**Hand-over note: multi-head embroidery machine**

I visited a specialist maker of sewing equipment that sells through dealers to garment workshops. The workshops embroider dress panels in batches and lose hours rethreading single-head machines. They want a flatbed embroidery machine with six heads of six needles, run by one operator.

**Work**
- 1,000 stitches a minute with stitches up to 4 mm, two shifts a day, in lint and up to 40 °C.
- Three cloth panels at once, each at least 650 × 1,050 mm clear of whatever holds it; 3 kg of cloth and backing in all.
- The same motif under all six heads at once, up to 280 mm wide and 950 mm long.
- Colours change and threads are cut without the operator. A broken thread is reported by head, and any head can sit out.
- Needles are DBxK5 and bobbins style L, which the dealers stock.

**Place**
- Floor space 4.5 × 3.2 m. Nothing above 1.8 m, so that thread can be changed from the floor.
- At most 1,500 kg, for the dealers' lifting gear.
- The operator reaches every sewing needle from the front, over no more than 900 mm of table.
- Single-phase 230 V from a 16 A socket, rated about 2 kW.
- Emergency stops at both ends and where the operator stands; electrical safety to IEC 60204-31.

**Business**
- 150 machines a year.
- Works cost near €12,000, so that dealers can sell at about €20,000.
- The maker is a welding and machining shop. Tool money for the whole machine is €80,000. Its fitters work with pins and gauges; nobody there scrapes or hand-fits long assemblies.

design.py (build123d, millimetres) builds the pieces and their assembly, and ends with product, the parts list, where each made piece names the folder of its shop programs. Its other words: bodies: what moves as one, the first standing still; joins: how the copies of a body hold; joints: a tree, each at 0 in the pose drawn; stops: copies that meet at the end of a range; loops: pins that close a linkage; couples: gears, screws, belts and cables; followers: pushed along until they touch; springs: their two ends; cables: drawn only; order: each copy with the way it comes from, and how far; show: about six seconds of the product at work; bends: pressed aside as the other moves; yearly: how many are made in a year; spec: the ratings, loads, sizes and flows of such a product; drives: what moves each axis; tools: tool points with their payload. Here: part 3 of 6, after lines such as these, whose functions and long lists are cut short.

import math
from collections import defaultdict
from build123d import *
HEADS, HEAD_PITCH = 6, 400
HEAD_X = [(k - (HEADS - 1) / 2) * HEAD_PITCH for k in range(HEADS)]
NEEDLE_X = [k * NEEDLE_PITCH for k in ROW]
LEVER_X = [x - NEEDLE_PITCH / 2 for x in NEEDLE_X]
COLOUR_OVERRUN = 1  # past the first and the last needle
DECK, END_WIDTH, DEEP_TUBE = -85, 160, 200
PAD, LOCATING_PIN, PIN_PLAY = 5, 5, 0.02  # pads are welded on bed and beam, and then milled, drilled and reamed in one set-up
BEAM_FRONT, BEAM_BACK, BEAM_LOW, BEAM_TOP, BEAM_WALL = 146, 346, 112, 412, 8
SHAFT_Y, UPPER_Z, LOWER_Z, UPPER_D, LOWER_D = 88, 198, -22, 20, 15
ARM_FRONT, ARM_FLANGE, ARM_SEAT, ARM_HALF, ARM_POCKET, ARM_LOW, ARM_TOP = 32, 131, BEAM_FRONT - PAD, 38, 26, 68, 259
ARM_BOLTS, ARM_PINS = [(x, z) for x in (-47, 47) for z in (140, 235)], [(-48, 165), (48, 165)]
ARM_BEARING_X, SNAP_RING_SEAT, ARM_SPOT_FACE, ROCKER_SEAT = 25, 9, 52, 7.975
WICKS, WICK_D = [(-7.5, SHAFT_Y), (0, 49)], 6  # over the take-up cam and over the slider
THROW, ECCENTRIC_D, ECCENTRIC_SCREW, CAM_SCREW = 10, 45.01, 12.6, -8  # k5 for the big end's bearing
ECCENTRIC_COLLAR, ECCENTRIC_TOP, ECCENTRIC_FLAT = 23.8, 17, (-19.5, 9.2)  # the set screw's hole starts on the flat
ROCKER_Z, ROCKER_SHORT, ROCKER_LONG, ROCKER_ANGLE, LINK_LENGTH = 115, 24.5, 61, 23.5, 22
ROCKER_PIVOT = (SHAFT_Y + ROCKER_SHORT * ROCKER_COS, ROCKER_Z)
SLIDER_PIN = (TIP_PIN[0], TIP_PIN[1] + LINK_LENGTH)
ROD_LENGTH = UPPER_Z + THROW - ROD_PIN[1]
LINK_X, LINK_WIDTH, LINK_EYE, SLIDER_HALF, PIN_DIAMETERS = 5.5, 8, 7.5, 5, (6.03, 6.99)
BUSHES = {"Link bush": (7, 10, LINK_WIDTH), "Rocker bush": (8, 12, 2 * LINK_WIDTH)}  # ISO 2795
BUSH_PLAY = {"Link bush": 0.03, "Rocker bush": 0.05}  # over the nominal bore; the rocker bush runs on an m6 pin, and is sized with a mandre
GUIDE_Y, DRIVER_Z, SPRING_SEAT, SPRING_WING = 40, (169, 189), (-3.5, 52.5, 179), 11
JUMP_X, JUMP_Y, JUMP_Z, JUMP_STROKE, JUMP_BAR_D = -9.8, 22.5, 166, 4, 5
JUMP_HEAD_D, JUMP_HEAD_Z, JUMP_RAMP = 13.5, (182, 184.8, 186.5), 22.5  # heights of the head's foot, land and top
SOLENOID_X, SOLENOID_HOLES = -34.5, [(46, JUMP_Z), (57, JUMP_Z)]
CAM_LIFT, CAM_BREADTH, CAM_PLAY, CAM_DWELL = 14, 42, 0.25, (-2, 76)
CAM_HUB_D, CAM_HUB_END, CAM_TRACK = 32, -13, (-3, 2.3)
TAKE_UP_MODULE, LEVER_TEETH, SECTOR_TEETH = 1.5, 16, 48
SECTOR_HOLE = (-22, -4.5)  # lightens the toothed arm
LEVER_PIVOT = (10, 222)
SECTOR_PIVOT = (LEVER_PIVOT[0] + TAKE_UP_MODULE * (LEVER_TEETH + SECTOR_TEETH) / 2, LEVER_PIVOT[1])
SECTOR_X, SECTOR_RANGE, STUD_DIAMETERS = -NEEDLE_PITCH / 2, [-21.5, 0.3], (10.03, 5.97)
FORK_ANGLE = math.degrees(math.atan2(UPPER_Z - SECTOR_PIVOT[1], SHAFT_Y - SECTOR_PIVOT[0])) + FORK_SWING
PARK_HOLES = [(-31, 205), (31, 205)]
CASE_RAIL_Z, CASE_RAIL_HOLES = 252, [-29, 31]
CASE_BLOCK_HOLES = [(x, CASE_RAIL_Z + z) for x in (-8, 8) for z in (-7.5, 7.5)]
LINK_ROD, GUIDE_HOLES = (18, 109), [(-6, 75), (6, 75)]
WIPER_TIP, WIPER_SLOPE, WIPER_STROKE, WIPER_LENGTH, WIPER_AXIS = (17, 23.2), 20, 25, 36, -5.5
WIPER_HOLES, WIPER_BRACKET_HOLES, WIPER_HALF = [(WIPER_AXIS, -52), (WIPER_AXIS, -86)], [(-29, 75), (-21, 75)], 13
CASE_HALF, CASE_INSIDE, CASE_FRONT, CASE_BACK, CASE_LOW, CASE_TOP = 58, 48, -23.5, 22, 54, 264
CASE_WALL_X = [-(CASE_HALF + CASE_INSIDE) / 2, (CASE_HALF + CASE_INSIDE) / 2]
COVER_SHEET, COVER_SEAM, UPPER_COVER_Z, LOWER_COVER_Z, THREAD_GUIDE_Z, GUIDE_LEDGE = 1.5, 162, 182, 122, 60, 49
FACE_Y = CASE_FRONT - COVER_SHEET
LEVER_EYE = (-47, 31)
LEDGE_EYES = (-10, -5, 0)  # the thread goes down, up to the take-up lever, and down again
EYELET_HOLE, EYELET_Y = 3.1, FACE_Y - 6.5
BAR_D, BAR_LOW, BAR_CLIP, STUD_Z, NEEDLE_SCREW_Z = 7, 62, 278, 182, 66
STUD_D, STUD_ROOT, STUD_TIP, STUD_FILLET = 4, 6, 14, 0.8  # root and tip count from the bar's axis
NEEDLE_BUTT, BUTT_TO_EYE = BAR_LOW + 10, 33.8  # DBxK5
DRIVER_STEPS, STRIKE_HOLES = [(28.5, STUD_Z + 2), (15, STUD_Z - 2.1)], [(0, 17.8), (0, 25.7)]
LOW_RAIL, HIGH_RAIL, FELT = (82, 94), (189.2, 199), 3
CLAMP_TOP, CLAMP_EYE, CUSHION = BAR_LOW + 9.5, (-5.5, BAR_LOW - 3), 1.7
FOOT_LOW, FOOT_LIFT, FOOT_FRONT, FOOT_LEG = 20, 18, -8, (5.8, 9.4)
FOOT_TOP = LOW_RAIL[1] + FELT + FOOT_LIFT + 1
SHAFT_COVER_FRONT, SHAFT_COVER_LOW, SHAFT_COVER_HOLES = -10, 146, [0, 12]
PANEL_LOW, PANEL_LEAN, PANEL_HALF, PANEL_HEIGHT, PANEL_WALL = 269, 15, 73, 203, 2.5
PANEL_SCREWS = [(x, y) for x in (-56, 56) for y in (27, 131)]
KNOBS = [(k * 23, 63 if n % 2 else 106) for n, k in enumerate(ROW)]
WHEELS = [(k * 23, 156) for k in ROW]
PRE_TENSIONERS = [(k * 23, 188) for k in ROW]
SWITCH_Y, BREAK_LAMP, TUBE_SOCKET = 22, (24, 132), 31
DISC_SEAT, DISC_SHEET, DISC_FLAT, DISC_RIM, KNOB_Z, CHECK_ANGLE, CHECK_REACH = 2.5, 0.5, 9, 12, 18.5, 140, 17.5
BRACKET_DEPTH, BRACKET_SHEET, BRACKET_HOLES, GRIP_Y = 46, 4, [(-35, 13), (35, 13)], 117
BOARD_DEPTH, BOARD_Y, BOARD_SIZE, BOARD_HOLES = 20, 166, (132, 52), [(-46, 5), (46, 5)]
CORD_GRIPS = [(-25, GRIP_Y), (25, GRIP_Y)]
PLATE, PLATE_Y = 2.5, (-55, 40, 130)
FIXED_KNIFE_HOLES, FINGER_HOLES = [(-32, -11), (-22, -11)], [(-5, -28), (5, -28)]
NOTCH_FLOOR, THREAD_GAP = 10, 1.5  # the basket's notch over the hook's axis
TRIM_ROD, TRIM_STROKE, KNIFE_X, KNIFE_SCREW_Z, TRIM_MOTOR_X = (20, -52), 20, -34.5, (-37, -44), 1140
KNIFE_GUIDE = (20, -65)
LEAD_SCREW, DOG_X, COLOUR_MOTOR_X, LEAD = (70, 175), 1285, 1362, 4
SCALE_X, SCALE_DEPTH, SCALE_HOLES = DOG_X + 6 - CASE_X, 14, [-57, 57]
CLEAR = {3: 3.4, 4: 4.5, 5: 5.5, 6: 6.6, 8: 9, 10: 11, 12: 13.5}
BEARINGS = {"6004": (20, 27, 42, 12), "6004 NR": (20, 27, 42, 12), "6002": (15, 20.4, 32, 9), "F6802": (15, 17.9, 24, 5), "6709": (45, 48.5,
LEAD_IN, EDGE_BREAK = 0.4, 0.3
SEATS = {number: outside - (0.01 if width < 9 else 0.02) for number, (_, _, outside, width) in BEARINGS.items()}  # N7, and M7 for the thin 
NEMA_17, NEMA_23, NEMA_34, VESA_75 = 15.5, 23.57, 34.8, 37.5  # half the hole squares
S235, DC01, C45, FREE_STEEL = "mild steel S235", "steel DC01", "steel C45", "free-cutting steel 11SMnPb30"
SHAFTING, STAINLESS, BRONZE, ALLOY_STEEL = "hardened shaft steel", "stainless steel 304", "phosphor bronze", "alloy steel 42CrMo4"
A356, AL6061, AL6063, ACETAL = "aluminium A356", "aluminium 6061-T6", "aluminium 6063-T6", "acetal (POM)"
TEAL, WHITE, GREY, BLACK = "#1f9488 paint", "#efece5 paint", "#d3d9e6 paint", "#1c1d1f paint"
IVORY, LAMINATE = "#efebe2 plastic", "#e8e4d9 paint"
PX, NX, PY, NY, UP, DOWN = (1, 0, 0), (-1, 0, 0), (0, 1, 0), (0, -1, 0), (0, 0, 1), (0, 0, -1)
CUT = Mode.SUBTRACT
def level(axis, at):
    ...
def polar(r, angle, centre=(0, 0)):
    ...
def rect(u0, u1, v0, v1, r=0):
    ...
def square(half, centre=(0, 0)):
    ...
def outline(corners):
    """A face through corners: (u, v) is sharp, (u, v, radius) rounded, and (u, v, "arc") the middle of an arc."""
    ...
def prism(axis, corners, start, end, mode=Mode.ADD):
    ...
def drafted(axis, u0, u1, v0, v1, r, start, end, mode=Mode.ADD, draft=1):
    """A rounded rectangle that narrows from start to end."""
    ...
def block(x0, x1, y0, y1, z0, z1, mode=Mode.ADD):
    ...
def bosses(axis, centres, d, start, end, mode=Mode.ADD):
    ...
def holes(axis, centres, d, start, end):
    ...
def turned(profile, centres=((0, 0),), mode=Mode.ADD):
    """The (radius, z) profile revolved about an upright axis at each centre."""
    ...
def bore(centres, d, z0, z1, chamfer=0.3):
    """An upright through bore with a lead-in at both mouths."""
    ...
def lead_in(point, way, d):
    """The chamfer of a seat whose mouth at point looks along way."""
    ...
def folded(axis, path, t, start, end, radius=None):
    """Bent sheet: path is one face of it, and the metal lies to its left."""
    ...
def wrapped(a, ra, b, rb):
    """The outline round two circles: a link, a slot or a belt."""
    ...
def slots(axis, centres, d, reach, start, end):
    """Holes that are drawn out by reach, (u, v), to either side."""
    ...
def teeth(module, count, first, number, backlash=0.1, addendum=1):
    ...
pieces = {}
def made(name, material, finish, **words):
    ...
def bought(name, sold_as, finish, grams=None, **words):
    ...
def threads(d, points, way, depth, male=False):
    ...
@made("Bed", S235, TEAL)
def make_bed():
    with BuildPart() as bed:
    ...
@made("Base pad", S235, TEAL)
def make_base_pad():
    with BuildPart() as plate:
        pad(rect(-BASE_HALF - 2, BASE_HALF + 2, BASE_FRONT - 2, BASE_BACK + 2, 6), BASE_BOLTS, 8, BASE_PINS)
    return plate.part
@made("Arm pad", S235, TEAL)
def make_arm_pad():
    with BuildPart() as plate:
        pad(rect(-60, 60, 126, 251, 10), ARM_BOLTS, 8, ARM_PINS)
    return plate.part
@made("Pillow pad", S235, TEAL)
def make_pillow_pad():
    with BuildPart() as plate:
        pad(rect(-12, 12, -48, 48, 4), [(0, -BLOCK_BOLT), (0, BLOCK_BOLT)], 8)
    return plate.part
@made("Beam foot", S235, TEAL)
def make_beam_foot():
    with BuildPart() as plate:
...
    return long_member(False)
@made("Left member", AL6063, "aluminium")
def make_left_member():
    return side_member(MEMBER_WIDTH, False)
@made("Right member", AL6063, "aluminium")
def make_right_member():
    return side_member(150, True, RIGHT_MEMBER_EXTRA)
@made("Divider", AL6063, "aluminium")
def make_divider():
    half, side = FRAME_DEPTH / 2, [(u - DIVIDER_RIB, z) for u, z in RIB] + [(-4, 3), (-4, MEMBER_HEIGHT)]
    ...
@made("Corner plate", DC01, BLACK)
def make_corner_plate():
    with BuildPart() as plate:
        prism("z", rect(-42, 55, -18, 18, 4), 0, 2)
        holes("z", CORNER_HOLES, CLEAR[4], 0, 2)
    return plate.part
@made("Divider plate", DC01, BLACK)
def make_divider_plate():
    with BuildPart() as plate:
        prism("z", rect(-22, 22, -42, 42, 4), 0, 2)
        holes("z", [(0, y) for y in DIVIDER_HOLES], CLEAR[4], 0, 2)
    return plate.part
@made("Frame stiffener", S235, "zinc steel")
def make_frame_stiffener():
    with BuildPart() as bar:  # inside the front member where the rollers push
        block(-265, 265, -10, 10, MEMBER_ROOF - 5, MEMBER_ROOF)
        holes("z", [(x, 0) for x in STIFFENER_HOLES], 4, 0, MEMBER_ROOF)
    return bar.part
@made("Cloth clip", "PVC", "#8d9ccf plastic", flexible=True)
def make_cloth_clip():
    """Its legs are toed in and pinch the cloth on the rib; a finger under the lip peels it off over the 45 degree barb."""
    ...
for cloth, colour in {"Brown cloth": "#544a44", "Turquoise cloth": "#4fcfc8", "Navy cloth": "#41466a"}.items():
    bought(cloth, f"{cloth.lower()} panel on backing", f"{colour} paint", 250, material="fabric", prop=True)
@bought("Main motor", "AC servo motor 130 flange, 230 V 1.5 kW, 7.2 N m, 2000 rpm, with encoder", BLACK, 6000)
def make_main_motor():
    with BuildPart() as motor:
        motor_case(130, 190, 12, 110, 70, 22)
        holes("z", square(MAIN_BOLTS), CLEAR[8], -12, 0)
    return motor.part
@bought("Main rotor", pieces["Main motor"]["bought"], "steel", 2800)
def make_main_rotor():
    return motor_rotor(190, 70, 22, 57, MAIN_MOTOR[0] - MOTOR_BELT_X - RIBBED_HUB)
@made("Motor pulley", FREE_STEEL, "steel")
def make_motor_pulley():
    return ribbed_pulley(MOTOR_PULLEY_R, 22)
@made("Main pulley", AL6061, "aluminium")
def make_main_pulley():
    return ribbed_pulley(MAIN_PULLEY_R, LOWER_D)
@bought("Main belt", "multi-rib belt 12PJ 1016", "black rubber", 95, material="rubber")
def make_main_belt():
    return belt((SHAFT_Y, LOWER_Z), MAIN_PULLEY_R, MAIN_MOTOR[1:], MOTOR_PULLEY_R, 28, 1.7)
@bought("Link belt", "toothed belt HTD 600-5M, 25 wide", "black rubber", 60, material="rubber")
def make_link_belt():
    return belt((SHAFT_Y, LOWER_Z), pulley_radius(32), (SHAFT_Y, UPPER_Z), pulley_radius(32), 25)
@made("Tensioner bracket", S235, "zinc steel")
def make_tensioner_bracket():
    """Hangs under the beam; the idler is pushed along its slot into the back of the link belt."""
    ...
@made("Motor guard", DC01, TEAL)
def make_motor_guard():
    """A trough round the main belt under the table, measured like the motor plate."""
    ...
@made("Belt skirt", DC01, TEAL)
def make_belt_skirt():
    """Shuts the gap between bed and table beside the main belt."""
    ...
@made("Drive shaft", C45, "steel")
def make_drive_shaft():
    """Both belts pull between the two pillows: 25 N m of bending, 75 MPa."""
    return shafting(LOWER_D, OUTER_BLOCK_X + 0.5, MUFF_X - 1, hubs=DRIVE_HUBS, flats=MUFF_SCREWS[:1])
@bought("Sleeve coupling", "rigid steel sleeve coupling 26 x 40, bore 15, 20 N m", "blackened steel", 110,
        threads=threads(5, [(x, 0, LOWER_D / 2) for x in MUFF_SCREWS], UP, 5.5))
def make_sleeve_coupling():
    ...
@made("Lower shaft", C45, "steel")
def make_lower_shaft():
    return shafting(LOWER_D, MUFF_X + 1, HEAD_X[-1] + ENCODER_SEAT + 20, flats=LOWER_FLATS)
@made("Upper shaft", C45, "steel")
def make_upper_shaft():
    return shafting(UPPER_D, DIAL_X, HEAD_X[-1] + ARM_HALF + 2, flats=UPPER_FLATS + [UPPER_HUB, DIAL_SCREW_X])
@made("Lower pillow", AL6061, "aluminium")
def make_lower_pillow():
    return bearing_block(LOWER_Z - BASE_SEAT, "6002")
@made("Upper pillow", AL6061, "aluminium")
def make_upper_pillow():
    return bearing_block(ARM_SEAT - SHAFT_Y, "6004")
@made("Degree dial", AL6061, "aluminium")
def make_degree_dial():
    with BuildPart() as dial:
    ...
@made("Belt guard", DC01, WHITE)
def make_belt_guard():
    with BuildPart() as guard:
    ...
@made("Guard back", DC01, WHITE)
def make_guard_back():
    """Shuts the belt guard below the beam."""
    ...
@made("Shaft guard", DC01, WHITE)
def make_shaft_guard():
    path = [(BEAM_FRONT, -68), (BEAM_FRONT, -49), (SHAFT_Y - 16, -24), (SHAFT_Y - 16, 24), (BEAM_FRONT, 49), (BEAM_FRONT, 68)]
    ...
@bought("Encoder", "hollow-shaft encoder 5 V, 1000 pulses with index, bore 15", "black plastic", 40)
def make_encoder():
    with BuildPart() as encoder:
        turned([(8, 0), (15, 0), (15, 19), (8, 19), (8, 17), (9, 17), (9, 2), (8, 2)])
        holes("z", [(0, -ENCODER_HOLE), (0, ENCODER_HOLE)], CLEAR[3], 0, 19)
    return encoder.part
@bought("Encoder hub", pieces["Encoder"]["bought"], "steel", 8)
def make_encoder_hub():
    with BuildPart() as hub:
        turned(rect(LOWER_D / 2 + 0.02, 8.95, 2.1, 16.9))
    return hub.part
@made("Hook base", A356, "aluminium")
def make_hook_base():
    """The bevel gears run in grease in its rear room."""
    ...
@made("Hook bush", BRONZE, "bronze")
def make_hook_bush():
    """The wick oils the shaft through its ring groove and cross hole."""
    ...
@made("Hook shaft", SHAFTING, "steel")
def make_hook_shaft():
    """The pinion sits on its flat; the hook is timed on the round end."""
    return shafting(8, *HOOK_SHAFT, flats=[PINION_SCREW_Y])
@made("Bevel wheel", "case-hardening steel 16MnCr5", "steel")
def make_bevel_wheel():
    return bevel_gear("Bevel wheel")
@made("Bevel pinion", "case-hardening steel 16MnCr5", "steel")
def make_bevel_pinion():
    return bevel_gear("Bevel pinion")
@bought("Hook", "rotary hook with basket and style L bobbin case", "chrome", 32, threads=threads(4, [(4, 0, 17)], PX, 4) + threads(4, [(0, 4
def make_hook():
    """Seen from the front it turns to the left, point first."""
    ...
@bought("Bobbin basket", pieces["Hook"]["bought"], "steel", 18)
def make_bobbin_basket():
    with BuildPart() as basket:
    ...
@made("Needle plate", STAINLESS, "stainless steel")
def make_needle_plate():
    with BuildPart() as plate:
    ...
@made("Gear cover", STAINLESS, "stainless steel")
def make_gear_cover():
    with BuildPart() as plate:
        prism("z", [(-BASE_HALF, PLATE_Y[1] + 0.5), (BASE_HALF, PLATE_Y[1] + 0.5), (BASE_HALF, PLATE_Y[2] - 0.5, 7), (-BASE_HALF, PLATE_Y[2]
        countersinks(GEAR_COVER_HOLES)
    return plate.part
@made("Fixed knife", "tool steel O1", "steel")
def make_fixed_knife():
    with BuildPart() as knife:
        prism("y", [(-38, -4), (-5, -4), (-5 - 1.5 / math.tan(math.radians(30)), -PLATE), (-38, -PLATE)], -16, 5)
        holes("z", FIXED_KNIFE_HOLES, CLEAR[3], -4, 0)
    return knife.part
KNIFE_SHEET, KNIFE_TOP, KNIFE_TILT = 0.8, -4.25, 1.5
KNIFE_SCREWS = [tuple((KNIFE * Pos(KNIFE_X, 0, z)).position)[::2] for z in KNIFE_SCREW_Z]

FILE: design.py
@made("Moving knife", "stainless steel 420", "steel", flexible=True)
def make_moving_knife():
    """Its nose pushes the threads aside, and the barb draws them back against the fixed knife.
    It is a leaf that rises toward its nose, so that the barb passes the edge bent down 0.35, with about 3 N."""
    with BuildPart() as knife:
        folded("x", [(12, -48), (12, KNIFE_TOP), (-5, KNIFE_TOP)], KNIFE_SHEET, KNIFE_X - 5.5, KNIFE_X + 5.5, 2)
        prism("z", [(KNIFE_X, -5), (-6, -5), (-3, -2), (-12, 3), (-10.5, -1), (-14, -1), (-20, 5), (KNIFE_X, 5)], KNIFE_TOP - KNIFE_SHEET, KNIFE_TOP)
        holes("y", [(KNIFE_X, z) for z in KNIFE_SCREW_Z], 3.1, 11, 12)
    return knife.part


@made("Knife holder", AL6061, "aluminium")
def make_knife_holder():
    with BuildPart() as holder:
        block(KNIFE_X - 5, KNIFE_X + 5, 12, 27, -70, -32)
        holes("x", [KNIFE_GUIDE], 3.98, KNIFE_X - 5, KNIFE_X + 5)
        holes("x", [TRIM_ROD], 8.05, KNIFE_X - 5, KNIFE_X + 5)
        holes("y", KNIFE_SCREWS, 3, 12, 22)
        holes("y", [(KNIFE_X, TRIM_ROD[1])], 4, 12, TRIM_ROD[0])
    return holder.part


@made("Basket retainer", STAINLESS, "stainless steel")
def make_basket_retainer():
    """Keeps the basket from turning, and stands loose in its notch so that the thread's loop slips round the tip."""
    with BuildPart() as finger:
        folded("x", [(-10.5, LOWER_Z + NOTCH_FLOOR + THREAD_GAP), (-10.5, -PLATE), (-30, -PLATE)], 1.5, -2, 2)
        prism("z", rect(-10, 10, -33, -22, 2), -4, -PLATE)
        holes("z", FINGER_HOLES, CLEAR[3], -4, 0)
    return finger.part


@made("Trimmer rod", C45, "steel")
def make_trimmer_rod():
    end = TRIM_MOTOR_X - 45
    with BuildPart() as rod:
        bosses("x", [(0, 0)], 8, HEAD_X[0] - 85, end)
        holes("x", [(0, 0)], 4, end - 13, end)
    return rod.part


@made("Trimmer bracket", S235, "zinc steel")
def make_trimmer_bracket():
    with BuildPart() as bracket:  # takes a NEMA 17 flange
        folded("y", [(-34, DECK), (0, DECK), (0, TRIM_ROD[1] + 22)], 3, -24, 24)
        holes("x", [(0, TRIM_ROD[1])], 22.5, -3, 0)
        holes("x", square(NEMA_17, (0, TRIM_ROD[1])), CLEAR[3], -3, 0)
        holes("z", [(-24, -14), (-24, 14)], CLEAR[6], DECK, DECK + 3)
    return bracket.part


@bought("Trimmer motor", "captive linear stepper actuator NEMA 17, 24 V 1.5 A, 100 N, stroke 20, with home switch", BLACK, 330,
        threads=threads(3, [(x, y, 0) for x, y in square(NEMA_17)], DOWN, 6))
def make_trimmer_motor():
    with BuildPart() as motor:
        prism("z", rect(-21, 21, -21, 21, 4), -55, 0)
        bosses("z", [(0, 0)], 22, 0, 16)
        holes("z", square(NEMA_17), 3, -6, 0)
        holes("z", [(0, 0)], 6.06, -10, 16)
        block(-5.05, 5.05, -5.05, 5.05, -20 - TRIM_STROKE, -10, CUT)
    return motor.part


@bought("Trimmer plunger", pieces["Trimmer motor"]["bought"], "steel", 22, threads=threads(4, [(0, 0, 45)], UP, 8, True))
def make_trimmer_plunger():
    with BuildPart() as plunger:
        turned([(0, -10), (3, -10), (3, 45), (2, 45), (2, 53), (0, 53)])
        block(-5, 5, -5, 5, -20, -10)
    return plunger.part


# ---------------------------------------------------------------- arm and its linkage

def arm_casting(stock=0):
    grow = stock * math.tan(math.radians(1))
    with BuildPart() as casting:
        drafted("y", -ARM_HALF, ARM_HALF, ARM_LOW, ARM_TOP, 6, ARM_FLANGE, ARM_FRONT - stock)
        drafted("y", -ARM_HALF, ARM_HALF, ARM_LOW, ARM_TOP, 6, ARM_FLANGE, ARM_SEAT + stock)
        drafted("y", -58, 58, 126, 249, 10, ARM_FLANGE, ARM_SEAT + stock)
        drafted("y", -ARM_POCKET - grow, ARM_POCKET + grow, 80 - grow, 246 + grow, 5 + grow, ARM_FRONT - stock, ARM_FLANGE - 0.5, CUT)
        fillet(casting.edges().filter_by_position(Axis.Y, ARM_FLANGE - 0.6, ARM_FLANGE - 0.4), 2.5)
    return casting.part

@made("Arm", A356, "#3a3f3e paint")
def make_arm():
    casting, shoulder = arm_casting(), ARM_BEARING_X + SNAP_RING_SEAT
    with BuildPart() as arm:
        add(casting)
        holes("y", ARM_BOLTS, CLEAR[8], ARM_FLANGE, ARM_SEAT)
        holes("y", ARM_PINS, LOCATING_PIN + PIN_PLAY, ARM_FLANGE, ARM_SEAT)
        holes("x", [(SHAFT_Y, UPPER_Z)], SEATS["6004 NR"], -ARM_HALF, ARM_HALF)
        for side, way in ((-1, NX), (1, PX)):
            holes("x", [(SHAFT_Y, UPPER_Z)], ARM_SPOT_FACE, side * shoulder, side * ARM_HALF)
            lead_in((side * shoulder, SHAFT_Y, UPPER_Z), way, SEATS["6004 NR"])
        holes("x", [ROCKER_PIVOT], ROCKER_SEAT, -ARM_HALF, ARM_HALF)
        holes("x", [SECTOR_PIVOT], 10, -ARM_HALF, 0)
        prism("x", rect(10, 68, JUMP_Z - 17, JUMP_Z + 17, 7), -ARM_HALF, SOLENOID_X, CUT)
        holes("x", SOLENOID_HOLES, 3, -ARM_HALF, 0)
        holes("z", [(0, GUIDE_Y)], BAR_D + 0.02, ARM_LOW, ARM_TOP)
        holes("z", WICKS, WICK_D, ARM_TOP - 20, ARM_TOP)
        holes("y", PARK_HOLES + GUIDE_HOLES + WIPER_BRACKET_HOLES + [(x, CASE_RAIL_Z) for x in CASE_RAIL_HOLES], 3, ARM_FRONT, ARM_FRONT + 11)
        holes("y", [(0, GUIDE_HOLES[0][1])], 4, ARM_FRONT, GUIDE_Y)
    return arm.part


WICK_SIZES = {"Arm wick": (WICK_D, 14), "Hook wick": (4, 11)}
for wick, sizes in WICK_SIZES.items():
    bought(wick, "round felt oil wick {} x {}".format(*sizes), "#b8342c paint", 0.1, material="felt")


def make_wick(name):
    d, length = WICK_SIZES[name]
    with BuildPart() as wick:
        bosses("z", [(0, 0)], d + 0.06, 0, length)
    return wick.part


@made("Eccentric", C45, "steel")
def make_eccentric():
    r, shoulder, top, (flat, ledge) = ECCENTRIC_D / 2, ECCENTRIC_COLLAR, ECCENTRIC_TOP, ECCENTRIC_FLAT
    with BuildPart() as eccentric:
        turned([(0, 1), (r - 0.5, 1), (r, 1.5), (r, LINK_WIDTH), (shoulder, LINK_WIDTH), (shoulder, top), (0, top)])
        bore([(0, -THROW)], UPPER_D + 0.02, 1, top)
        block(-ECCENTRIC_D, flat, -shoulder, shoulder, ledge, top, CUT)
        holes("x", [(-THROW, ECCENTRIC_SCREW)], 5, -shoulder, 0)
    return eccentric.part


@made("Take-up cam", ALLOY_STEEL, "steel")
def make_take_up_cam():
    """A three-arc cam of constant breadth, parked on its upper dwell. From the needle's top, the lever falls from 76 to 199 degrees,
    rests while the hook carries the loop round the bobbin, and draws the thread up from 277 to 358."""
    dwell = CAM_DWELL[1] - CAM_DWELL[0]
    first, leg = FORK_ANGLE + 90 + CAM_DWELL[0], CAM_LIFT / (2 - 2 * math.sin(math.radians(dwell / 2)))
    high, low = ((CAM_BREADTH - CAM_PLAY + side * CAM_LIFT) / 2 for side in (1, -1))
    centres, radii = [(0, 0), polar(leg, first + dwell), polar(leg, first)] * 2, [high, high - leg, low + leg, low, low + leg, high - leg]
    ends = [first + half + angle for half in (0, 180, 360) for angle in (0, dwell, 90 + dwell / 2)]
    arcs = [p for centre, r, a, b in zip(centres, radii, ends, ends[1:]) for p in (polar(r, a, centre), (*polar(r, (a + b) / 2, centre), "arc"))]
    with BuildPart() as cam:
        prism("z", arcs, *CAM_TRACK)
        bosses("z", [(0, 0)], CAM_HUB_D, CAM_HUB_END, CAM_TRACK[0])
        bore([(0, 0)], UPPER_D + 0.02, CAM_HUB_END, CAM_TRACK[1])
        holes("x", [(0, CAM_SCREW)], 5, -CAM_BREADTH, 0)
    return cam.part


BIG_END_SHOULDER = LINK_WIDTH - BEARINGS["6709"][3]


@made("Eccentric rod", "aluminium 7075-T6", "aluminium")
def make_eccentric_rod():
    r, eye = 31, -ROD_LENGTH
    with BuildPart() as rod:
        prism("z", [polar(r, -65), (0, r, "arc"), polar(r, 245), (-5, -36.5, 12), (-LINK_EYE, eye), (0, eye - LINK_EYE, "arc"), (LINK_EYE, eye), (5, -36.5, 12)], 0, LINK_WIDTH)
        holes("z", [(0, 0)], SEATS["6709"], BIG_END_SHOULDER, LINK_WIDTH)
        holes("z", [(0, 0)], 52.5, 0, LINK_WIDTH)
        lead_in((0, 0, LINK_WIDTH), UP, SEATS["6709"])
        bore([(0, eye)], BUSHES["Link bush"][1], 0, LINK_WIDTH)
    return rod.part


@made("Rocker", "aluminium 7075-T6", "aluminium")
def make_rocker():
    with BuildPart() as rocker:
        prism("z", wrapped((0, 0), 9, (-ROCKER_LONG, 0), 5.5), -LINK_WIDTH, 0)
        bosses("z", [(0, 0)], 18, 0, LINK_WIDTH)
        bore([(0, 0)], BUSHES["Rocker bush"][1], -LINK_WIDTH, LINK_WIDTH)
        bore([(-ROCKER_SHORT, 0), (-ROCKER_LONG, 0)], 6, -LINK_WIDTH, 0)
    return rocker.part


@made("Drive link", "aluminium 7075-T6", "aluminium")
def make_drive_link():
    with BuildPart() as link:
        prism("z", wrapped((0, 0), LINK_EYE, (0, LINK_LENGTH), LINK_EYE), 0, LINK_WIDTH)
        bore([(0, 0), (0, LINK_LENGTH)], BUSHES["Link bush"][1], 0, LINK_WIDTH)
    return link.part


for bush, sizes in BUSHES.items():
    bought(bush, "oil-filled sintered bronze bush ISO 2795, {} x {} x {}".format(*sizes), "bronze", material="sintered bronze")


def make_bush(name):
    shaft, seat, length = BUSHES[name]
    with BuildPart() as bush:
        turned(rect((shaft + BUSH_PLAY[name]) / 2, seat / 2 + 0.015, 0, length))
    return bush.part


@made("Link pin", ALLOY_STEEL, "steel")
def make_link_pin():
    seat, journal = (d / 2 for d in PIN_DIAMETERS)
    with BuildPart() as shoulder_pin:  # 0.03 tight below the shoulder, 0.04 of play in the bush above it
        turned([(0, -7.5), (2.6, -7.5), (seat, -6.7), (seat, 0), (journal, 0), (journal, 8.7), (5, 8.7), (5, 10.2), (0, 10.2)])
    return shoulder_pin.part


@made("Guide shaft", SHAFTING, "steel")
def make_guide_shaft():
    return shafting(BAR_D, ARM_LOW + 2, ARM_TOP - 2, "z")


@made("Slider", BRONZE, "bronze")
def make_slider():
    low, high = DRIVER_Z
    with BuildPart() as slider:
        prism("x", [(34, low - 14), (60, low - 14, 3), (60, low - 3, 3), (56, low + 2, 5), (56, high + 5, 3), (34, high + 5), (34, high), (49, high, 1.6), (49, low, 1.6), (34, low)],
              -SLIDER_HALF, SLIDER_HALF)
        holes("z", [(0, GUIDE_Y)], BAR_D + 0.04, low - 14, high + 5)
        holes("x", [SLIDER_PIN], 6, -SLIDER_HALF, SLIDER_HALF)
        holes("x", [SPRING_SEAT[1:]], 4.8, SPRING_SEAT[0], SLIDER_HALF)
    return slider.part


STEP_EDGE = [(4, 0), (-3, 0), (-10, 2)]


@made("Driver", ACETAL, "black plastic")
def make_driver():
    """Its nose and the strike plate hold the stud of the needle bar, and the nose's shelf stays under the stud when it swings aside.
    The left wing stops on the slider, and the spring bears on the right one."""
    plan = [(-9, 10.7), (-3, 9.5), (3, 9.5), (3, 31, 3), (14, 40, 2), (14, 55.5), (SPRING_WING, 55.5), (SPRING_WING, 45, 2.8), (-SLIDER_HALF, 46, 2.8),
            (-SLIDER_HALF, 54), (-8, 54), (-8, 36, 2), (-3, 31, 3), (-3, 18.5, 3), (-9, 15)]
    with BuildPart() as driver:
        prism("z", plan, DRIVER_Z[0] + 0.05, DRIVER_Z[1] - 0.05)
        holes("z", [(0, GUIDE_Y)], BAR_D + 0.1, *DRIVER_Z)
        for y, z in DRIVER_STEPS:
            prism("z", [(-10, 9), (4, 9), *((x, y + dy) for x, dy in STEP_EDGE)], z, DRIVER_Z[1], CUT)
        holes("z", STRIKE_HOLES, 3.2, *DRIVER_Z)
        holes("x", [SPRING_SEAT[1:]], 2, SPRING_WING, 14)
    return driver.part


@made("Strike plate", "stainless steel 420", "steel")
def make_strike_plate():
    """Its underside drives the stud down. On the way up its ramp turns the driver aside at a parked stud or at the jump bar,
    and the lead-in lets it close over the stud from 8 degrees before dead centre to 8 after."""
    y, z = DRIVER_STEPS[0]
    with BuildPart() as plate:
        prism("y", [(-2.8, z + 0.25), (-0.3, z), (3.5, z), (3.5, z + 15), (2.8, z + 15), (-2.8, z + 1.5)], 9.5, y - 0.3)
        holes("z", STRIKE_HOLES, 3, z, z + 15)
    return plate.part


SPRINGS = {  # wire, outside, active coils, free length, fitted length
    "Driver spring": (0.5, 4.5, 15, 21, SPRING_WING - SPRING_SEAT[0]),
    "Bar spring": (0.5, 8.4, 40, 150, BAR_CLIP - HIGH_RAIL[1] - FELT),
    "Foot spring": (0.5, 8.4, 28, 115, STUD_Z - 5.5 - FOOT_TOP),
    "Tension spring": (0.6, 8, 6, 19, KNOB_Z - DISC_SEAT - 2 * DISC_SHEET),
}
for spring in SPRINGS:
    made(spring, "spring steel", "steel")


def coil_spring(name):
    wire, outside, _, _, fitted = SPRINGS[name]
    with BuildPart() as coil:
        turned(rect(outside / 2 - wire, outside / 2, 0, fitted))
    return coil.part


def make_driver_spring():
    return coil_spring("Driver spring")


def make_bar_spring():
    return coil_spring("Bar spring")


def make_foot_spring():
    return coil_spring("Foot spring")


def make_tension_spring():
    return coil_spring("Tension spring")


@bought("Jump solenoid", "push solenoid 24 V 0.4 A, 10 N, stroke 4, 100% duty, with keyed plunger and return spring", BLACK, 95)
def make_jump_solenoid():
    with BuildPart() as solenoid:
        prism("x", rect(JUMP_Y - 11, JUMP_Y + 11, JUMP_Z - 11, JUMP_Z + 11, 2), -40, 0)
        block(-2, 0, JUMP_Y, 62, JUMP_Z - 7, JUMP_Z + 7)
        holes("x", SOLENOID_HOLES, CLEAR[3], -2, 0)
        holes("x", [(JUMP_Y, JUMP_Z)], 4.06, -10, 0)
        block(-34, -10, JUMP_Y - 4.53, JUMP_Y + 4.53, JUMP_Z - 4.53, JUMP_Z + 4.53, CUT)
    return solenoid.part


@bought("Jump plunger", pieces["Jump solenoid"]["bought"], "steel", 14)
def make_jump_plunger():
    seat, core = JUMP_X - SOLENOID_X - JUMP_BAR_D / 2, -10 - JUMP_STROKE
    with BuildPart() as plunger:
        turned([(0, core), (2, core), (2, seat), (1.51, seat), (1.51, seat + 4), (0, seat + 4)])
        block(-4.5, 4.5, -4.5, 4.5, -34, core)
    return plunger.part


@made("Jump bar", C45, "steel")
def make_jump_bar():
    """Its head meets the ramp of the rising strike plate, and turns the driver off the stud in the last 2.4 of the stroke only.
    Whenever the solenoid is switched, the needle bar is thus let go at its top, and never with the needle down."""
    (foot, land, top), shank, head = (z - JUMP_Z for z in JUMP_HEAD_Z), JUMP_BAR_D / 2, JUMP_HEAD_D / 2
    toe = head - (land - foot) * math.tan(math.radians(JUMP_RAMP))
    with BuildPart() as bar:
        turned([(0, -JUMP_BAR_D), (shank - LEAD_IN, -JUMP_BAR_D), (shank, LEAD_IN - JUMP_BAR_D), (shank, foot), (toe, foot),
                (head, land), (head, top - LEAD_IN), (head - LEAD_IN, top), (0, top)])
        holes("x", [(0, 0)], 3, -JUMP_BAR_D, JUMP_BAR_D)
    return bar.part


@made("Take-up sector", BRONZE, "bronze")
def make_take_up_sector():
    r = CAM_BREADTH / 2
    fork = [(0, -9, 3), (13, -r - 6.5, 8), (56, -r - 3.5, 1), (56, -r), (9, -r, 12), (9, r, 12), (56, r), (56, r + 3.5, 1), (17, r + 6.5, 8), (4, 15, 8), (0, 8, 3)]
    fork = [(*polar(p[1], FORK_ANGLE + 90, polar(p[0], FORK_ANGLE)), *p[2:]) for p in fork]
    with BuildPart() as sector:
        prism("z", teeth(TAKE_UP_MODULE, SECTOR_TEETH, 180 - 360 / SECTOR_TEETH, 6) + fork, -2, 2)
        bore([(0, 0), SECTOR_HOLE], 6, -2, 2)
    return sector.part


@made("Sector stud", ALLOY_STEEL, "steel")
def make_sector_stud():
    seat, journal = (d / 2 for d in STUD_DIAMETERS)
    with BuildPart() as stud:  # groove for DIN 6799 5
        turned([(0, -29), (seat, -29), (seat, -3), (4.5, -2.1), (journal, -2.1), (journal, 2.1), (2.5, 2.1), (2.5, 2.85), (journal, 2.85), (journal, 4), (2.6, 4.4), (0, 4.4)])
    return stud.part


@made("Parking blade", STAINLESS, "stainless steel")
def make_parking_blade():
    """Lies in a tooth gap of every idle lever; the sector reaches through its window."""
    z = LEVER_PIVOT[1]
    with BuildPart() as blade:
        folded("x", [(ARM_FRONT, 191), (ARM_FRONT, z + 1), (LEVER_PIVOT[0] + 11.6, z + 1)], 2, SECTOR_X - 82, SECTOR_X + 82)
        block(SECTOR_X - 3.5, SECTOR_X + 3.5, 0, ARM_FRONT, 198, z + 1, CUT)
        slots("y", PARK_HOLES, CLEAR[3], (0, 0.6), ARM_FRONT - 2, ARM_FRONT)
    return blade.part


@bought("Case rail", "profile rail MGN9 x 135 with block MGN9H", "steel", 51)
def make_case_rail():
    with BuildPart() as rail:
        prism("x", [(0, -4.5), (0, 4.5), (-3, 4.5), (-4, 3.5), (-5, 4.5), (-6.5, 4.5), (-6.5, -4.5), (-5, -4.5), (-4, -3.5), (-3, -4.5)], -67.5, 67.5)
        holes("y", [(x, 0) for x in CASE_RAIL_HOLES], 3.5, -3, 0)
        holes("y", [(x, 0) for x in CASE_RAIL_HOLES], 6, -6.5, -3)
    return rail.part


@bought("Case block", pieces["Case rail"]["bought"], "steel", 26, threads=threads(3, [(x, -10, z - CASE_RAIL_Z) for x, z in CASE_BLOCK_HOLES], PY, 4))
def make_case_block():
    half = [(-10, 10), (-2, 10), (-2, 4.55), (-3, 4.55), (-4, 3.55), (-5, 4.55), (-6.55, 4.55)]
    with BuildPart() as runner:
        prism("x", half + [(y, -z) for y, z in half[::-1]], -20, 20)
        holes("y", [(x, z - CASE_RAIL_Z) for x, z in CASE_BLOCK_HOLES], 3, -10, -6)
    return runner.part


@made("Lower guide", ACETAL, "black plastic")
def make_lower_guide():
    """The link rod slides in it, and the walls of the case meet it just past the first and the last needle."""
    half, top = CASE_INSIDE - NEEDLE_X[-1] - COLOUR_OVERRUN, LINK_ROD[1] + 7.5
    with BuildPart() as guide:
        prism("x", [(ARM_FRONT, 70), (ARM_FRONT, top), (9.5, top, 4), (9.5, 101, 4), (24, 90, 6), (24, 70)], -half, half)
        holes("x", [LINK_ROD], 10.1, -half, half)
        holes("y", GUIDE_HOLES, CLEAR[3], 24, ARM_FRONT)
    return guide.part


WIPER = Pos(0, *WIPER_TIP) * Rot(90 + WIPER_SLOPE, 0, 0)


def along_wiper(y, z):
    """A point of the wiper in the machine's y and z."""
    return tuple((WIPER * Pos(0, y, z)).position)[1:]


@made("Wiper blade", STAINLESS, "stainless steel")
def make_wiper_blade():
    """After a trim it passes under the presser foot, and its barb draws the tail out of the cloth and into the hook tape."""
    with BuildPart() as blade:
        folded("x", [(-9, -WIPER_LENGTH), (0.8, -WIPER_LENGTH), (0.8, -26)], 0.8, -4, 4)
        prism("y", [(-4, -26), (4, -26), (4, 0, 0.8), (2, 0, 1), (-2.5, -3.5), (-2.5, -4.5), (1, -3.5, 0.5), (1, -18, 4)], 0, 0.8)
        holes("z", [(0, WIPER_AXIS)], 3.2, -WIPER_LENGTH, 0.8 - WIPER_LENGTH)
    return blade.part


WIPER_FACE, WIPER_BACK = -WIPER_LENGTH - 3, -WIPER_LENGTH - 63

@bought("Wiper solenoid", "push solenoid 24 V 0.5 A, 4 N, stroke 25, with keyed plunger and return spring", BLACK, 150,
        threads=threads(3, [(-WIPER_HALF, *p) for p in WIPER_HOLES], PX, 7))
def make_wiper_solenoid():
    with BuildPart() as solenoid:
        block(-WIPER_HALF, WIPER_HALF, WIPER_AXIS - 10, WIPER_AXIS + 10, WIPER_BACK, WIPER_FACE)
        holes("x", WIPER_HOLES, 3, -WIPER_HALF, 7 - WIPER_HALF)
        holes("z", [(0, WIPER_AXIS)], 6.06, WIPER_FACE - 10, WIPER_FACE)
        block(-4.53, 4.53, WIPER_AXIS - 4.53, WIPER_AXIS + 4.53, WIPER_BACK + 3, WIPER_FACE - 10, CUT)
    return solenoid.part


@bought("Wiper plunger", pieces["Wiper solenoid"]["bought"], "steel", 22, threads=threads(3, [(0, WIPER_AXIS, -WIPER_LENGTH)], DOWN, 8))
def make_wiper_plunger():
    core = WIPER_FACE - 10 - WIPER_STROKE
    with BuildPart() as plunger:
        bosses("z", [(0, WIPER_AXIS)], 6, core, -WIPER_LENGTH)
        block(-4.5, 4.5, WIPER_AXIS - 4.5, WIPER_AXIS + 4.5, WIPER_BACK + 3, core)
        holes("z", [(0, WIPER_AXIS)], 3, -WIPER_LENGTH - 8, -WIPER_LENGTH)
    return plunger.part


@made("Wiper bracket", DC01, "blackened steel")
def make_wiper_bracket():
    side, root = -WIPER_HALF - 2, (ARM_FRONT + 4, 46, 64)
    with BuildPart() as bracket:
        folded("z", [(-34, ARM_FRONT - 2), (-WIPER_HALF, ARM_FRONT - 2), (-WIPER_HALF, root[0])], 2, *root[1:])
        prism("y", rect(-34, side - 2, root[1], 80), ARM_FRONT - 2, ARM_FRONT)
        prism("x", [root[:2], (*along_wiper(-12, -44), 4), (*along_wiper(-12, -94), 4), (104, root[2], 4), root[::2]], side, -WIPER_HALF)
        holes("x", [along_wiper(*p) for p in WIPER_HOLES], CLEAR[3], side, -WIPER_HALF)
        holes("y", WIPER_BRACKET_HOLES, CLEAR[3], ARM_FRONT - 2, ARM_FRONT)
    return bracket.part


@made("Tail holder", DC01, "blackened steel")
def make_tail_holder():
    """Carries the hook tape behind the presser feet, where it keeps the tail of every idle needle."""
    with BuildPart() as holder:
        folded("x", [(9, THREAD_GUIDE_Z + 4), (9, 50), along_wiper(4.4, -4), along_wiper(4.4, 9)], 1, -CASE_INSIDE, CASE_INSIDE)
        prism("y", rect(-CASE_HALF, CASE_HALF, THREAD_GUIDE_Z - 5, THREAD_GUIDE_Z + 5, 2), 9, 10)
        holes("y", [(x, THREAD_GUIDE_Z) for x in CASE_WALL_X], CLEAR[3], 9, 10)
    return holder.part


@bought("Hook tape", "self-adhesive hook tape 8 x 92", "black plastic", 0.5, material="fabric")
def make_hook_tape():
    with BuildPart() as tape:
        block(-46, 46, 0.9, 3.4, 1, 9)
    return tape.part


# ---------------------------------------------------------------- needle case

def needle_case_casting(stock=0):
    side = [(CASE_FRONT, CASE_LOW), (9, CASE_LOW), (9, 91, 4), (27, 100, 4), (27, 118, 4), (9, 127, 4), (9, 201, 4), (19, 211, 4), (19, CASE_TOP), (CASE_FRONT, CASE_TOP)]
    with BuildPart() as casting:
        prism("x", side, -CASE_HALF, -CASE_INSIDE)
        prism("x", side, CASE_INSIDE, CASE_HALF)
        block(-CASE_INSIDE, CASE_INSIDE, -9, 9, *LOW_RAIL)
        for x in NEEDLE_X:  # a groove keeps each presser foot, and by it the needle bar, from turning
            block(x - 5.3, x + 5.3, -9, -6, *LOW_RAIL, CUT)
        block(-CASE_INSIDE, CASE_INSIDE, -7, 7, *HIGH_RAIL)
        block(-CASE_INSIDE, CASE_INSIDE, 7, CASE_BACK + stock, 240, CASE_TOP)
        block(LEVER_X[-1] + 12.2, CASE_INSIDE, 5, 19, LEVER_PIVOT[1] - 7, LEVER_PIVOT[1] + 7)
    return casting.part


@made("Needle case", A356, WHITE)
def make_needle_case():
    casting = needle_case_casting()
    with BuildPart() as case:
        add(casting)
        holes("z", [(x, 0) for x in NEEDLE_X], BAR_D + 0.04, LOW_RAIL[0], HIGH_RAIL[1])
        holes("x", [LEVER_PIVOT], 6.02, -CASE_HALF, CASE_HALF)
        holes("x", [LINK_ROD], 10.05, -CASE_HALF, CASE_HALF)
        holes("y", CASE_BLOCK_HOLES, CLEAR[3], 7, CASE_BACK)
        holes("y", CASE_BLOCK_HOLES, 6.2, 7, 15)
        holes("y", [(x, z) for x in CASE_WALL_X for z in (UPPER_COVER_Z, LOWER_COVER_Z, THREAD_GUIDE_Z)], 3, CASE_FRONT, CASE_FRONT + 10)
        holes("y", [(x, THREAD_GUIDE_Z) for x in CASE_WALL_X], 3, -1, 9)
        for y, z in (LINK_ROD, LEVER_PIVOT):  # set screws, reached from the front
            holes("y", [(CASE_WALL_X[1], z)], 4, y - 12, y)
            holes("y", [(CASE_WALL_X[1], z)], 5.5, CASE_FRONT, y - 12)
        holes("z", [(x, y) for x in CASE_WALL_X for y in SHAFT_COVER_HOLES], 3, CASE_TOP - 10, CASE_TOP)
        holes("z", BRACKET_HOLES, 4, CASE_TOP - 12, CASE_TOP)
    return case.part


@made("Oil felt", "felt", "red felt")
def make_oil_felt():
    """Lies on each rail of the case and oils the bars."""
    with BuildPart() as felt:
        block(-45, 45, -6.6, 6.6, 0, FELT)
        holes("z", [(x, 0) for x in NEEDLE_X], BAR_D + 0.1, 0, FELT)
    return felt.part


@made("Take-up lever", "PA6-GF30", IVORY)
def make_take_up_lever():
    """The teeth taper to both sides, which leads them into the sector and onto the parking blade. Blade and hub are one moulding."""
    blade = [(0, 6), (-14, 24, 20), (-32, 37, 20), (-51, 36, 4), (-51, 26, 4), (-32, 30, 14), (-19, 18, 20), (-6, -3)]
    first, back = -3.5 * 360 / LEVER_TEETH, [(0, 6), (-5.6, 0, "arc"), (-1, -6)]
    full, thin = (outline(teeth(TAKE_UP_MODULE, LEVER_TEETH, first, 6, *form) + back) for form in ((0.1, 1), (1.3, 0.5)))
    with BuildPart() as lever:
        loft([level("z", z) * face for z, face in ((-2.9, thin), (-1.6, full), (1.6, full), (2.9, thin))], ruled=True)
        prism("z", blade, -1.4, 1.4)
        turned([(0, 0), (4.7, 0), (4.5, 12), (0, 12)])
        turned([(0, -2.9), (3.1, -2.9), (3.06, 0), (3.18, 12), (0, 12)], mode=CUT)
        holes("z", [LEVER_EYE], EYELET_HOLE, -2, 2)
    return lever.part


@bought("Eyelet", "flanged ceramic thread eyelet, shank 3 x 2.8, bore 1.6", "white plastic", 0.1, material="ceramic")
def make_eyelet():
    with BuildPart() as eyelet:
        turned([(1.3, -2.8), (1.5, -2.8), (1.5, 0), (2.3, 0), (2.3, 0.8), (1.6, 0.8), (0.8, -1)])
    return eyelet.part


@made("Lever shaft", SHAFTING, "steel")
def make_lever_shaft():
    return shafting(6, -CASE_HALF + 0.5, CASE_HALF - 0.5)


@made("Needle bar", ALLOY_STEEL, "steel")
def make_needle_bar():
    r, top = BAR_D / 2, BAR_CLIP + 3
    with BuildPart() as bar:  # takes a DBxK5 shank; groove for DIN 6799 5
        turned([(0, BAR_LOW), (r, BAR_LOW), (r, BAR_CLIP - 0.05), (2.5, BAR_CLIP - 0.05), (2.5, BAR_CLIP + 0.7), (r, BAR_CLIP + 0.7), (r, top), (0, top)])
        turned([(0, BAR_LOW), (0.85, BAR_LOW), (0.85, NEEDLE_BUTT), (0, NEEDLE_BUTT + 0.5)], mode=CUT)
        add(Solid.revolve(Pos(0, 0, NEEDLE_SCREW_Z) * outline([(0, -r), (1.55, -r), (1.55, -0.5), (0, 0.4)]), 360, Axis((0, 0, NEEDLE_SCREW_Z), PY)), mode=CUT)
    return bar.part


@bought("Needle", "embroidery needle DBxK5, size 80", "chrome", 0.3)
def make_needle():
    with BuildPart() as needle:
        turned([(0, 0), (0.81, 0), (0.81, -14), (0.4, -17), (0.4, -35), (0.05, -38), (0, -38)])
    return needle.part


@made("Stud clamp", FREE_STEEL, "steel")
def make_stud_clamp():
    """The stud is case-hardened and ground where the strike plate meets it."""
    r = STUD_D / 2
    with BuildPart() as clamp:
        turned([(0, -8), (5, -8), (5.5, -7.5), (5.5, STUD_ROOT), (r, STUD_ROOT, STUD_FILLET), (r, STUD_TIP - LEAD_IN), (r - LEAD_IN, STUD_TIP), (0, STUD_TIP)])
        holes("y", [(0, 0)], BAR_D + 0.05, -6, 6)
        holes("z", [(0, 0)], 4, -8, 0)
    return clamp.part


@bought("Bar cushion", "ORING 7x2", "black rubber", material="rubber")
def make_bar_cushion():
    with BuildPart() as ring:  # the needle bar's top stop, and the pad that lifts the presser foot
        Torus(4.5, 1)
    return ring.part


@made("Presser foot", C45, "blackened steel")
def make_presser_foot():
    """Two tabs guide it on the needle bar, and the clamp lifts it by the lower one. Its leg stands aside from the thread."""
    (left, right), front, tab, root = FOOT_LEG, FOOT_FRONT, CLAMP_TOP + CUSHION, LOW_RAIL[0] - 1
    with BuildPart() as foot:
        folded("x", [(5.5, FOOT_TOP), (front, FOOT_TOP), (front, tab), (5.5, tab)], 1, -5, 5, 1.5)
        prism("y", [(4, root - 5), (left, root - 5, 0.4), (left, 30), (right, 30), (right, root, 3), (4, root)], front, front + 1)
        folded("x", [(front, 30), (front, FOOT_LOW), (-5, FOOT_LOW)], 1, left, right, 1.5)
        prism("z", [(left, -5), (right, -5), (right, 3.8, 6), (-3.8, 3.8, 3.5), (-3.8, -3.8, 3.5), (left, -3.8, 1)], FOOT_LOW, FOOT_LOW + 1)
        holes("z", [(0, 0)], BAR_D + 0.2, tab, FOOT_TOP)
        holes("z", [(0, 0)], 4, FOOT_LOW, FOOT_LOW + 1)
    return foot.part


def needle_clamp_blank():
    near, far = FOOT_FRONT - 0.2, FOOT_FRONT + 1.2
    fork = [(3.5, -7), (3.5, near - 1.5), (8.6, near - 1.5), (8.6, near), (FOOT_LEG[0] - 0.4, near), (FOOT_LEG[0] - 0.4, far), (8.6, far), (8.6, -5), (5.2, -1)]
    with BuildPart() as clamp:
        prism("z", fork + [(5.2, 5.2, 4), (-5.2, 5.2, 4), (-5.2, -7, 2)], BAR_LOW, CLAMP_TOP)
        drafted("z", -2.5, 2.5, CLAMP_EYE[0] - 0.8, CLAMP_EYE[0] + 0.8, 0.5, BAR_LOW, CLAMP_EYE[1] - 2.5)
        turned([(0, BAR_LOW), (3.35, BAR_LOW), (3.3, CLAMP_TOP), (0, CLAMP_TOP)], mode=CUT)
    return clamp.part


@made("Needle clamp", STAINLESS, "stainless steel")
def make_needle_clamp():
    """Its fork runs on the presser foot's leg and keeps the bar from turning; its lug leads the thread to the needle."""
    blank = needle_clamp_blank()
    with BuildPart() as clamp:
        add(blank)
        holes("z", [(0, 0)], BAR_D + 0.02, BAR_LOW, CLAMP_TOP)
        holes("y", [(0, NEEDLE_SCREW_Z)], 3, -7, 0)
        holes("y", [(0, CLAMP_EYE[1])], 2, -7, 0)
    return clamp.part


@made("Take-up cover", DC01, WHITE)
def make_take_up_cover():
    with BuildPart() as cover:
        prism("y", rect(-CASE_HALF, CASE_HALF, COVER_SEAM + 0.5, PANEL_LOW - 1, 2), FACE_Y, CASE_FRONT)
        for x in LEVER_X:
            prism("y", wrapped((x, 190), 2.5, (x, 262), 2.5), FACE_Y, CASE_FRONT, CUT)
        holes("y", [(x, UPPER_COVER_Z) for x in CASE_WALL_X], CLEAR[3], FACE_Y, CASE_FRONT)
    return cover.part


@made("Lower cover", DC01, WHITE)
def make_lower_cover():
    with BuildPart() as cover:
        folded("x", [(CASE_FRONT, CASE_LOW), (CASE_FRONT, COVER_SEAM), (EYELET_Y - 3.5, COVER_SEAM)], COVER_SHEET, -CASE_HALF, CASE_HALF)
        holes("z", [(x + dx, EYELET_Y) for x in NEEDLE_X for dx in LEDGE_EYES], EYELET_HOLE, COVER_SEAM - 2, COVER_SEAM)
        holes("y", [(x, z) for x in CASE_WALL_X for z in (LOWER_COVER_Z, THREAD_GUIDE_Z)], CLEAR[3], FACE_Y, CASE_FRONT)
    return cover.part


@made("Thread guide", DC01, "blackened steel")
def make_thread_guide():
    with BuildPart() as guide:
        folded("x", [(EYELET_Y - 3.5, GUIDE_LEDGE), (FACE_Y, GUIDE_LEDGE), (FACE_Y, THREAD_GUIDE_Z + 4)], 1, -CASE_HALF, CASE_HALF)
        block(-CASE_INSIDE, CASE_INSIDE, FACE_Y - 3, FACE_Y, GUIDE_LEDGE, THREAD_GUIDE_Z + 4, CUT)
        holes("z", [(x, EYELET_Y) for x in NEEDLE_X], EYELET_HOLE, GUIDE_LEDGE, GUIDE_LEDGE + 1)
        holes("y", [(x, THREAD_GUIDE_Z) for x in CASE_WALL_X], CLEAR[3], FACE_Y - 1, FACE_Y)
    return guide.part

@made("Shaft cover", DC01, GREY)
def make_shaft_cover():
    """Spans from one needle case to the next and slides with them."""
    half, top = HEAD_PITCH / 2 - CASE_HALF - 0.5, CASE_TOP + 1
    with BuildPart() as cover:
        folded("x", [(BEAM_FRONT - 3, top), (SHAFT_COVER_FRONT, top), (SHAFT_COVER_FRONT, SHAFT_COVER_LOW), (2, SHAFT_COVER_LOW)], 1, -half, half)
        block(-half - 10, half + 10, -5, BEAM_FRONT - 3, CASE_TOP, top)
        holes("z", [(math.copysign(HEAD_PITCH / 2, x) - x, y) for x in CASE_WALL_X for y in SHAFT_COVER_HOLES], CLEAR[3], CASE_TOP, top)
    return cover.part


# ---------------------------------------------------------------- tension panel
PANEL = Pos(0, FACE_Y, PANEL_LOW) * Rot(90 - PANEL_LEAN, 0, 0)


def panel_section(z, inset):
    inset += z * math.tan(math.radians(1.5))
    side = [(56 - inset / 2, inset, 7 - inset), (PANEL_HALF - inset, 24 + inset / 3, 12 - inset), (PANEL_HALF - inset, PANEL_HEIGHT - inset, 9 - inset)]
    return level("z", z) * outline(side + [(-x, y, r) for x, y, r in side[::-1]])


PANEL_RIM = [(-10, -4), (3, -4), (38, -64), (135, -64), (215, -38)]


@made("Tension panel", "ABS", IVORY)
def make_tension_panel():
    with BuildPart() as panel:
        loft([panel_section(0, 1.5), panel_section(-1.5, 0), panel_section(-70, 0)], ruled=True)
        loft([panel_section(-PANEL_WALL, PANEL_WALL), panel_section(-71, PANEL_WALL)], ruled=True, mode=CUT)
        fillet(panel.edges().filter_by_position(Axis.Z, -PANEL_WALL - 0.1, -PANEL_WALL + 0.1), PANEL_WALL / 2)
        prism("x", PANEL_RIM + [(215, -80), (-10, -80)], -90, 90, CUT)
        turned([(0, -1), (5.2, -1), (4.7, -BRACKET_DEPTH), (0, -BRACKET_DEPTH)], PANEL_SCREWS)
        turned([(0, 0), (2.3, 0), (2.8, -BRACKET_DEPTH), (0, -BRACKET_DEPTH)], PANEL_SCREWS, CUT)
        turned([(0, DISC_SEAT), (DISC_FLAT - 0.1, DISC_SEAT), (DISC_FLAT, 0), (4.2, -1), (4, -8), (0, -8)], KNOBS)
        for knob in KNOBS:  # a slot for the tail of each check spring, and a peg for its arm
            prism("z", wrapped(polar(5, CHECK_ANGLE + 180, knob), 0.4, polar(10, CHECK_ANGLE + 180, knob), 0.4), 1.2, DISC_SEAT, CUT)
        bosses("z", [polar(1.2, CHECK_ANGLE - 90, polar(14.5, CHECK_ANGLE, knob)) for knob in KNOBS], 2.2, 0, 2)
        for y in (44, 86, 141, 171):  # thread ledges
            prism("x", [(y - 0.9, 0), (y + 0.9, 0), (y + 0.7, 2), (y - 0.7, 2)], -66, 66)
        holes("z", KNOBS, 4, -8, DISC_SEAT)
        holes("z", WHEELS + PRE_TENSIONERS + [BREAK_LAMP], 4.2, -PANEL_WALL, 0)
        block(-6.4, 6.4, SWITCH_Y - 9.6, SWITCH_Y + 9.6, -PANEL_WALL, 0, CUT)
    return panel.part


@made("Panel bracket", DC01, WHITE)
def make_panel_bracket():
    """Measured like the panel."""
    back, lean = -BRACKET_DEPTH - BRACKET_SHEET, math.radians(PANEL_LEAN)
    heel = ((CASE_TOP - PANEL_LOW - back * math.sin(lean)) / math.cos(lean), back)
    with BuildPart() as bracket:
        folded("x", [polar(18.5, 90 + PANEL_LEAN, heel), heel, (60, back)], BRACKET_SHEET, -44, 44)
        prism("z", rect(-66, 66, 19, 178, 5), back, -BRACKET_DEPTH)
        holes("z", PANEL_SCREWS, 4, back, -BRACKET_DEPTH)
        holes("z", [(x, BOARD_Y + y) for x, y in BOARD_HOLES], 4.2, back, -BRACKET_DEPTH)
        holes("z", CORD_GRIPS, 16.1, back, -BRACKET_DEPTH)
        with Locations(*[PANEL.inverse() * Pos(x, y, CASE_TOP + BRACKET_SHEET / 2) for x, y in BRACKET_HOLES]):
            Cylinder(CLEAR[4] / 2, BRACKET_SHEET + 1, mode=CUT)
    return bracket.part


@bought("Cord grip", "snap-in cord grip for a 16 hole in a 4 wall, with a jaw for 3 to 10 mm", "black plastic", 3)
def make_cord_grip():
    with BuildPart() as grip:
        turned([(5.2, -6), (8, -6), (8.5, -BRACKET_SHEET), (8, -BRACKET_SHEET), (8, 0), (10, 0), (10, 4), (5.2, 4)])
    return grip.part


DISC_FACE = [(2.15, 0), (DISC_FLAT, 0), (DISC_RIM, 1)]


@made("Tension disc", STAINLESS, "stainless steel")
def make_tension_disc():
    """Dished, so that a pair takes the thread in at its own pull."""
    with BuildPart() as disc:
        turned(DISC_FACE + [(r, z + DISC_SHEET) for r, z in DISC_FACE[::-1]])
    return disc.part


@bought("Check spring", "thread check spring, stainless wire 0.4, coil 19, 0.15 N at its peg", "steel", 0.3, material="stainless spring steel 301", flexible=True)
def make_check_spring():
    """Takes up the slack while the needle comes down."""
    r = DISC_FLAT + 0.1
    with BuildPart() as spring:
        turned(rect(r, r + 0.4, 0, 1.7))
        prism("y", [(r + 0.1, 0), (CHECK_REACH, 0), (CHECK_REACH, 6), (15, 6), (15, 5.6), (CHECK_REACH - 0.4, 5.6), (CHECK_REACH - 0.4, 0.4), (r + 0.1, 0.4)], -0.2, 0.2)
        block(-r - 0.2, -6, -0.4, 0, 1.3, 1.7)
    return spring.part


@made("Tension knob", "ABS", IVORY)
def make_tension_knob():
    with BuildPart() as knob:
        turned([(9, -11), (11.5, -11), (10.5, 2.5, 1.5), (5.6, 2.5, 1), (5, 20, 1), (2.7, 20), (2.5, 8), (2, 8), (2, 0), (8.2, 0, 1.2)])
        turned([(0, -11), (1.2, -11), (0.9, 0), (0, 0)], [polar(11, 45 * k) for k in range(8)])  # grip ribs
    return knob.part


@made("Thread wheel", ACETAL, IVORY)
def make_thread_wheel():
    with BuildPart() as wheel:
        turned([(0, -16), (1.6, -16), (2, -15.5), (2, 0.1), (8, 0.1), (8, 1.6), (6, 1.6), (6, 3.6), (8, 3.6), (8, 5.1), (0, 5.1)])
    return wheel.part


@bought("Wheel magnet", "bonded four-pole ring magnet 8 x 4 x 13 with a barbed bore", "black plastic", 2)
def make_wheel_magnet():
    with BuildPart() as magnet:
        turned([(4, -2.7), (4, -15.7), (2.1, -15.7), *(p for z in (-14, -10.5, -7) for p in ((2.1, z), (1.96, z), (1.96, z + 1.5))), (2.1, -2.7)])
    return magnet.part


@bought("Pre-tensioner", "push-in thread pre-tensioner with tube socket", IVORY, 6)
def make_pre_tensioner():
    with BuildPart() as unit:
        turned([(0, -6), (1.8, -6), (2.5, -3), (2.14, -3), (2.14, 0), (8, 0), (8, 5), (3.5, 5), (3.5, 9), (7, 9), (6, 22), (2, 22), (2, 19), (0, 19)])
        block(-2.5, 2.5, 0, 20, 0, 3)
        bosses("y", [(0, 5)], 7, 17, TUBE_SOCKET)
    return unit.part


@bought("Head switch", "snap-in rocker switch 19 x 13 with green lamp, 24 V", "#1f8a45 plastic", 5)
def make_head_switch():
    with BuildPart() as switch:
        block(-6.35, 6.35, -9.5, 9.5, -14, 0)
        prism("x", [(-10.5, 0), (10.5, 0), (10.5, 2), (8, 2), (8, 5), (-8, 2), (-10.5, 2)], -7.5, 7.5)
        prism("x", [(-10.1, -PANEL_WALL), (10.1, -PANEL_WALL), (9.5, -7), (-9.5, -7)], -3, 3)
    return switch.part


@bought("Break lamp", "snap-in LED lamp 4 mm, red, 24 V 10 mA", "#5a2622 plastic", 1)
def make_break_lamp():
    with BuildPart() as lamp:
        turned([(0, -10), (1.8, -10), (2.5, -PANEL_WALL), (2.05, -PANEL_WALL), (2.05, 0), (2.8, 0), (2.4, 1.5), (0, 2)])
    return lamp.part


@made("Head board", "FR4", "green plastic")
def make_head_board():
    x, y = BOARD_SIZE[0] / 2, BOARD_SIZE[1] / 2
    with BuildPart() as board:
        block(-x, x, -y, y, 0, 1.6)
        holes("z", BOARD_HOLES, 3.2, 0, 1.6)
    return board.part


@bought("Hall switch", "latching Hall switch SOT-23", "black plastic", 0.01)
def make_hall_switch():
    with BuildPart() as switch:
        block(-1.45, 1.45, -0.65, 0.65, 0, 1.1)
    return switch.part


@bought("Standoff", "STANDOFF M3x30", "zinc steel")
def make_standoff():
    with BuildPart() as standoff:
        turned(rect(1.5, 2.1, 0, 30))
    return standoff.part


# ---------------------------------------------------------------- colour change

@made("Link rod", SHAFTING, "steel")
def make_link_rod():
    return shafting(10, HEAD_X[0] - 160, DOG_X + 14)


DOG_TAIL = BEAM_FRONT - SCALE_DEPTH - 2
